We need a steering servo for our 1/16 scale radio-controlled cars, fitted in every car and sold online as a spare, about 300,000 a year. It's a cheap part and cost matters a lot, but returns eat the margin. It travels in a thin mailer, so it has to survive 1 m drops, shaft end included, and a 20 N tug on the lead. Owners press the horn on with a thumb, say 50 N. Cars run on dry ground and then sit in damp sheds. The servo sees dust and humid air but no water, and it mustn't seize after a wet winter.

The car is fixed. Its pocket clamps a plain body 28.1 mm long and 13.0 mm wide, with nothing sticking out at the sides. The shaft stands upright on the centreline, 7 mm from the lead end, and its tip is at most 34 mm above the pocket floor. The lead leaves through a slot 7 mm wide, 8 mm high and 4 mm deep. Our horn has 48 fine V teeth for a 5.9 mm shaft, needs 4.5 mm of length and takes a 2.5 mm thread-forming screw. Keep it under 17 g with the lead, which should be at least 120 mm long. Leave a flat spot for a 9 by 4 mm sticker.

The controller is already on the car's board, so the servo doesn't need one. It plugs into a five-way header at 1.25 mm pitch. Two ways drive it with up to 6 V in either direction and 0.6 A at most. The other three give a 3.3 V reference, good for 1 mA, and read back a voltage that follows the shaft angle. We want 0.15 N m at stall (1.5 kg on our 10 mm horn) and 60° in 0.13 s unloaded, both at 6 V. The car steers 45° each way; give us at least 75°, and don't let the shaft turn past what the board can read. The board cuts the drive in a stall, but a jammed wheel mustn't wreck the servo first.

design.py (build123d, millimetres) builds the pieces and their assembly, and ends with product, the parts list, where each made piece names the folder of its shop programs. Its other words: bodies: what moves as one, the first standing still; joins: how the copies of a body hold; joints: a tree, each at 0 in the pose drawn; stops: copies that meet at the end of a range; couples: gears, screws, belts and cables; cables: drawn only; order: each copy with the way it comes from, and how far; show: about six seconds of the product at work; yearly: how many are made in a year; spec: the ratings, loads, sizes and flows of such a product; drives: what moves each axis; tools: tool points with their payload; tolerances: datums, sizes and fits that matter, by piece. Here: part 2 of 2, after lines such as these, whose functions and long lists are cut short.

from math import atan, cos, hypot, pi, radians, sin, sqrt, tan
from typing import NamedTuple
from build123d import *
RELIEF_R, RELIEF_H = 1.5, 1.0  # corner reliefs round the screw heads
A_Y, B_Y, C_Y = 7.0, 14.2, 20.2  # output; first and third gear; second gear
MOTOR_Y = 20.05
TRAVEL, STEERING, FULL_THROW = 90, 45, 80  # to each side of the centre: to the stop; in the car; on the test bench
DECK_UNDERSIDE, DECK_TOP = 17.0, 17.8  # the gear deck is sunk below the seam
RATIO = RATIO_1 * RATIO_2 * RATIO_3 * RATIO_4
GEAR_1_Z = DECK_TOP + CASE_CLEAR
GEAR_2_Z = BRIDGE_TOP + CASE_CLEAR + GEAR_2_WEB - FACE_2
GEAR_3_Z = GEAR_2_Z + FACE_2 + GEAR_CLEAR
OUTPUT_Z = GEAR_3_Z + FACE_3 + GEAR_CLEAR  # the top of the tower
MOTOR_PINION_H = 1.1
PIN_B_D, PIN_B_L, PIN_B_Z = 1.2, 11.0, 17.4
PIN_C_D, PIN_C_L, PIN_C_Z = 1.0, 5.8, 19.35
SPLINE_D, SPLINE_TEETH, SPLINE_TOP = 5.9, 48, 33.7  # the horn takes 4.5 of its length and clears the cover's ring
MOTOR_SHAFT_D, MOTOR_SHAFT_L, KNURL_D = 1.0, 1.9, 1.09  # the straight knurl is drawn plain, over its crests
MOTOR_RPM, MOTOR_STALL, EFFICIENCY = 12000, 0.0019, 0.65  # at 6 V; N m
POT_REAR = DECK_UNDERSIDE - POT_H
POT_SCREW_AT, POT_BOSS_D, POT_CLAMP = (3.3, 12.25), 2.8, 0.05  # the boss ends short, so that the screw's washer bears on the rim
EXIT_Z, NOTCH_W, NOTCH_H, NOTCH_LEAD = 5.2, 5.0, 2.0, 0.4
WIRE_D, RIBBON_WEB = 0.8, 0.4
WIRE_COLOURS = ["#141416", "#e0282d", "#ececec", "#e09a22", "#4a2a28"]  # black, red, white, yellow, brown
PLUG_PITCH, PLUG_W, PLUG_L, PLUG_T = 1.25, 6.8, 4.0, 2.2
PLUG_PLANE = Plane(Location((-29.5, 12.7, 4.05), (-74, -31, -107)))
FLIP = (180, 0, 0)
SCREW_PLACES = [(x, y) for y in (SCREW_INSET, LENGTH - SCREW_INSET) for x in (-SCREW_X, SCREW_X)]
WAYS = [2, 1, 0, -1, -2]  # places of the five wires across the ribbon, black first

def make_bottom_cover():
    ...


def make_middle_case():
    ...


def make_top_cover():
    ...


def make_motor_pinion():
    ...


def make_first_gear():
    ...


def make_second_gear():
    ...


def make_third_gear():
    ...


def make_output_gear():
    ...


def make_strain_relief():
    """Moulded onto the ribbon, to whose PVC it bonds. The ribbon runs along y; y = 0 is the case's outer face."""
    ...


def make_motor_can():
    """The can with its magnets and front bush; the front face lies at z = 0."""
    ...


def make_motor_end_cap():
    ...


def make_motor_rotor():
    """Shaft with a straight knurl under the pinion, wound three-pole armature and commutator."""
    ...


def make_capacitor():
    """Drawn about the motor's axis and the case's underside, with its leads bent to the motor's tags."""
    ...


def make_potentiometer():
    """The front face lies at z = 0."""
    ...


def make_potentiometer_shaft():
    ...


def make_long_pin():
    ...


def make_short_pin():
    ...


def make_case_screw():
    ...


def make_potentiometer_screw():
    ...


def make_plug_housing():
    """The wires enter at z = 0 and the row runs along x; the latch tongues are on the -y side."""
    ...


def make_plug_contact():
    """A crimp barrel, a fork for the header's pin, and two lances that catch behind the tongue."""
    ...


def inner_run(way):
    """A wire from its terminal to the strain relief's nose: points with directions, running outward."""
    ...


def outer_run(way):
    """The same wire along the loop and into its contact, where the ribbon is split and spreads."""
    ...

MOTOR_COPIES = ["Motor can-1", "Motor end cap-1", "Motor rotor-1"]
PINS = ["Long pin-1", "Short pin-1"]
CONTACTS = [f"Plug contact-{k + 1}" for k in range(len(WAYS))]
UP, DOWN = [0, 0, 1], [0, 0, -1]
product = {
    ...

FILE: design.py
    "drives": [{"joint": "output", "by": ["Motor can-1", "Motor rotor-1"], "rated": 0.05,
                "peak": round(MOTOR_STALL * RATIO * EFFICIENCY, 2), "speed": round(6 * MOTOR_RPM / RATIO), "brake": False}],
    # Nothing rides on the shaft: as on all hobby servos the rating is a stall figure, a push of 1.5 kgf at right angles to the car's 10 mm horn
    "tools": [{"on": "Output gear-1", "at": [0, A_Y, SPLINE_TOP], "payload_kg": 1.5}],
    # The servo has no board: the car's receiver drives it through the plug, and cuts the drive.
    # Motor rail: the car's H-bridge, 6 V either way, 0.5 A at stall; black and red to the motor's tags, with 100 nF across them.
    # Sensor rail: the car's 3.3 V reference, 0.7 mA; white and brown to the ends of the 5k track, yellow from the wiper to the car's analogue input.
    # There is no brake, fan, fuse or stop button: the car's board limits stall and travel. Wires of 30 AWG and contacts bear 1 A.
    # The five cables are one bonded ribbon, moulded into the strain relief, split at both ends, soldered to the tags and crimped in the contacts
    "cables": [{"d": WIRE_D, "finish": f"{colour} plastic", "through": [["case", list(at), list(along)] for at, along in inner_run(way) + outer_run(way)]}
               for way, colour in zip(WAYS, WIRE_COLOURS)],
    "order": [
        {"put": ["Middle case-1"]},
        # Case upside down: all that goes in so far is pressed or screwed, and stays when it is turned back
        {"put": ["Potentiometer-1", "Potentiometer shaft-1"], "from": DOWN, "travel": 22},
        {"put": ["Potentiometer screw-1"], "from": DOWN, "travel": 12},
        {"group": "motor", "steps": [
            {"put": MOTOR_COPIES},
            {"put": ["Motor pinion-1"], "from": UP, "travel": 4},
            {"put": ["Capacitor-1"], "from": DOWN, "travel": 4},
        ]},
        {"put": ["@motor"], "from": DOWN, "travel": 16},
        # Case upright: the pins go into their seats and the gears drop onto them; the top cover, pressed onto the pins, keeps all in
        {"put": PINS, "from": UP, "travel": 12},
        {"put": ["First gear-1"], "from": UP, "travel": 12},
        {"put": ["Second gear-1"], "from": UP, "travel": 10},
        {"put": ["Third gear-1"], "from": UP, "travel": 8},
        {"put": ["Output gear-1"], "from": UP, "travel": 8},
        {"put": ["Top cover-1"], "from": UP, "travel": 17},
        # Upside down again. The lead comes with its strain relief moulded on and its plug crimped on; it is soldered before the case is shut
        {"group": "base", "steps": [
            {"put": ["Bottom cover-1"]},
            {"put": ["Strain relief-1"], "from": UP, "travel": 12},
        ]},
        {"put": ["@base"], "from": DOWN, "travel": 14},
        {"put": ["Plug housing-1", *CONTACTS], "from": UP, "travel": 10},
        {"put": [f"Case screw-{k + 1}" for k in range(len(SCREW_PLACES))], "from": DOWN, "travel": 24},
    ],
    "show": [{"move": {"output": angle}, "seconds": seconds}
             for angle, seconds in ((STEERING, 0.7), (-STEERING, 1.0), (0, 0.7), (FULL_THROW, 1.0), (-FULL_THROW, 1.6), (0, 1.0))],
    "spec": {"grams": 15, "size": [None, None, 34], "volts": 6, "watts": 3.0,
             # 1.5 kgf on a horn of 10 mm: its torque, and its push on the spline
             "loads": [{"joint": "output", "newton_metres": 0.15}, {"on": "Output gear-1", "newtons": 15, "way": [1, 0, 0], "at": [0, A_Y, SPLINE_TOP - 2]}]},
}

if __name__ == "__main__":
    at_a, at_b, at_c, at_motor = (Pos(0, y) for y in (A_Y, B_Y, C_Y, MOTOR_Y))
    under_deck, head_down = Pos(Z=DECK_UNDERSIDE), Rot(*FLIP)
    case_screw, contact = make_case_screw(), make_plug_contact()
    assembly = Compound(children=[
        Location() * make_middle_case(),  # Middle case-1
        Location() * make_bottom_cover(),  # Bottom cover-1
        Location() * make_top_cover(),  # Top cover-1
        at_a * Pos(Z=OUTPUT_Z) * make_output_gear(),  # Output gear-1
        at_b * Pos(Z=GEAR_3_Z) * make_third_gear(),  # Third gear-1
        at_c * Pos(Z=GEAR_2_Z) * make_second_gear(),  # Second gear-1
        at_b * Pos(Z=GEAR_1_Z) * make_first_gear(),  # First gear-1
        at_b * Pos(Z=PIN_B_Z) * make_long_pin(),  # Long pin-1
        at_c * Pos(Z=PIN_C_Z) * make_short_pin(),  # Short pin-1
        at_motor * under_deck * Pos(Z=MOTOR_SHAFT_L - MOTOR_PINION_H) * Rot(Z=-90) * make_motor_pinion(),  # Motor pinion-1
        at_motor * under_deck * make_motor_can(),  # Motor can-1
        at_motor * under_deck * make_motor_end_cap(),  # Motor end cap-1
        at_motor * under_deck * make_motor_rotor(),  # Motor rotor-1
        at_motor * make_capacitor(),  # Capacitor-1
        at_a * under_deck * make_potentiometer(),  # Potentiometer-1
        at_a * under_deck * make_potentiometer_shaft(),  # Potentiometer shaft-1
        Pos(*POT_SCREW_AT, POT_REAR) * head_down * make_potentiometer_screw(),  # Potentiometer screw-1
        *[Pos(x, y, RELIEF_H) * head_down * case_screw for x, y in SCREW_PLACES],  # Case screw
        Pos(Z=EXIT_Z) * make_strain_relief(),  # Strain relief-1
        PLUG_PLANE.location * make_plug_housing(),  # Plug housing-1
        *[PLUG_PLANE.location * Pos(way * PLUG_PITCH, 0) * contact for way in WAYS],  # Plug contact
    ])
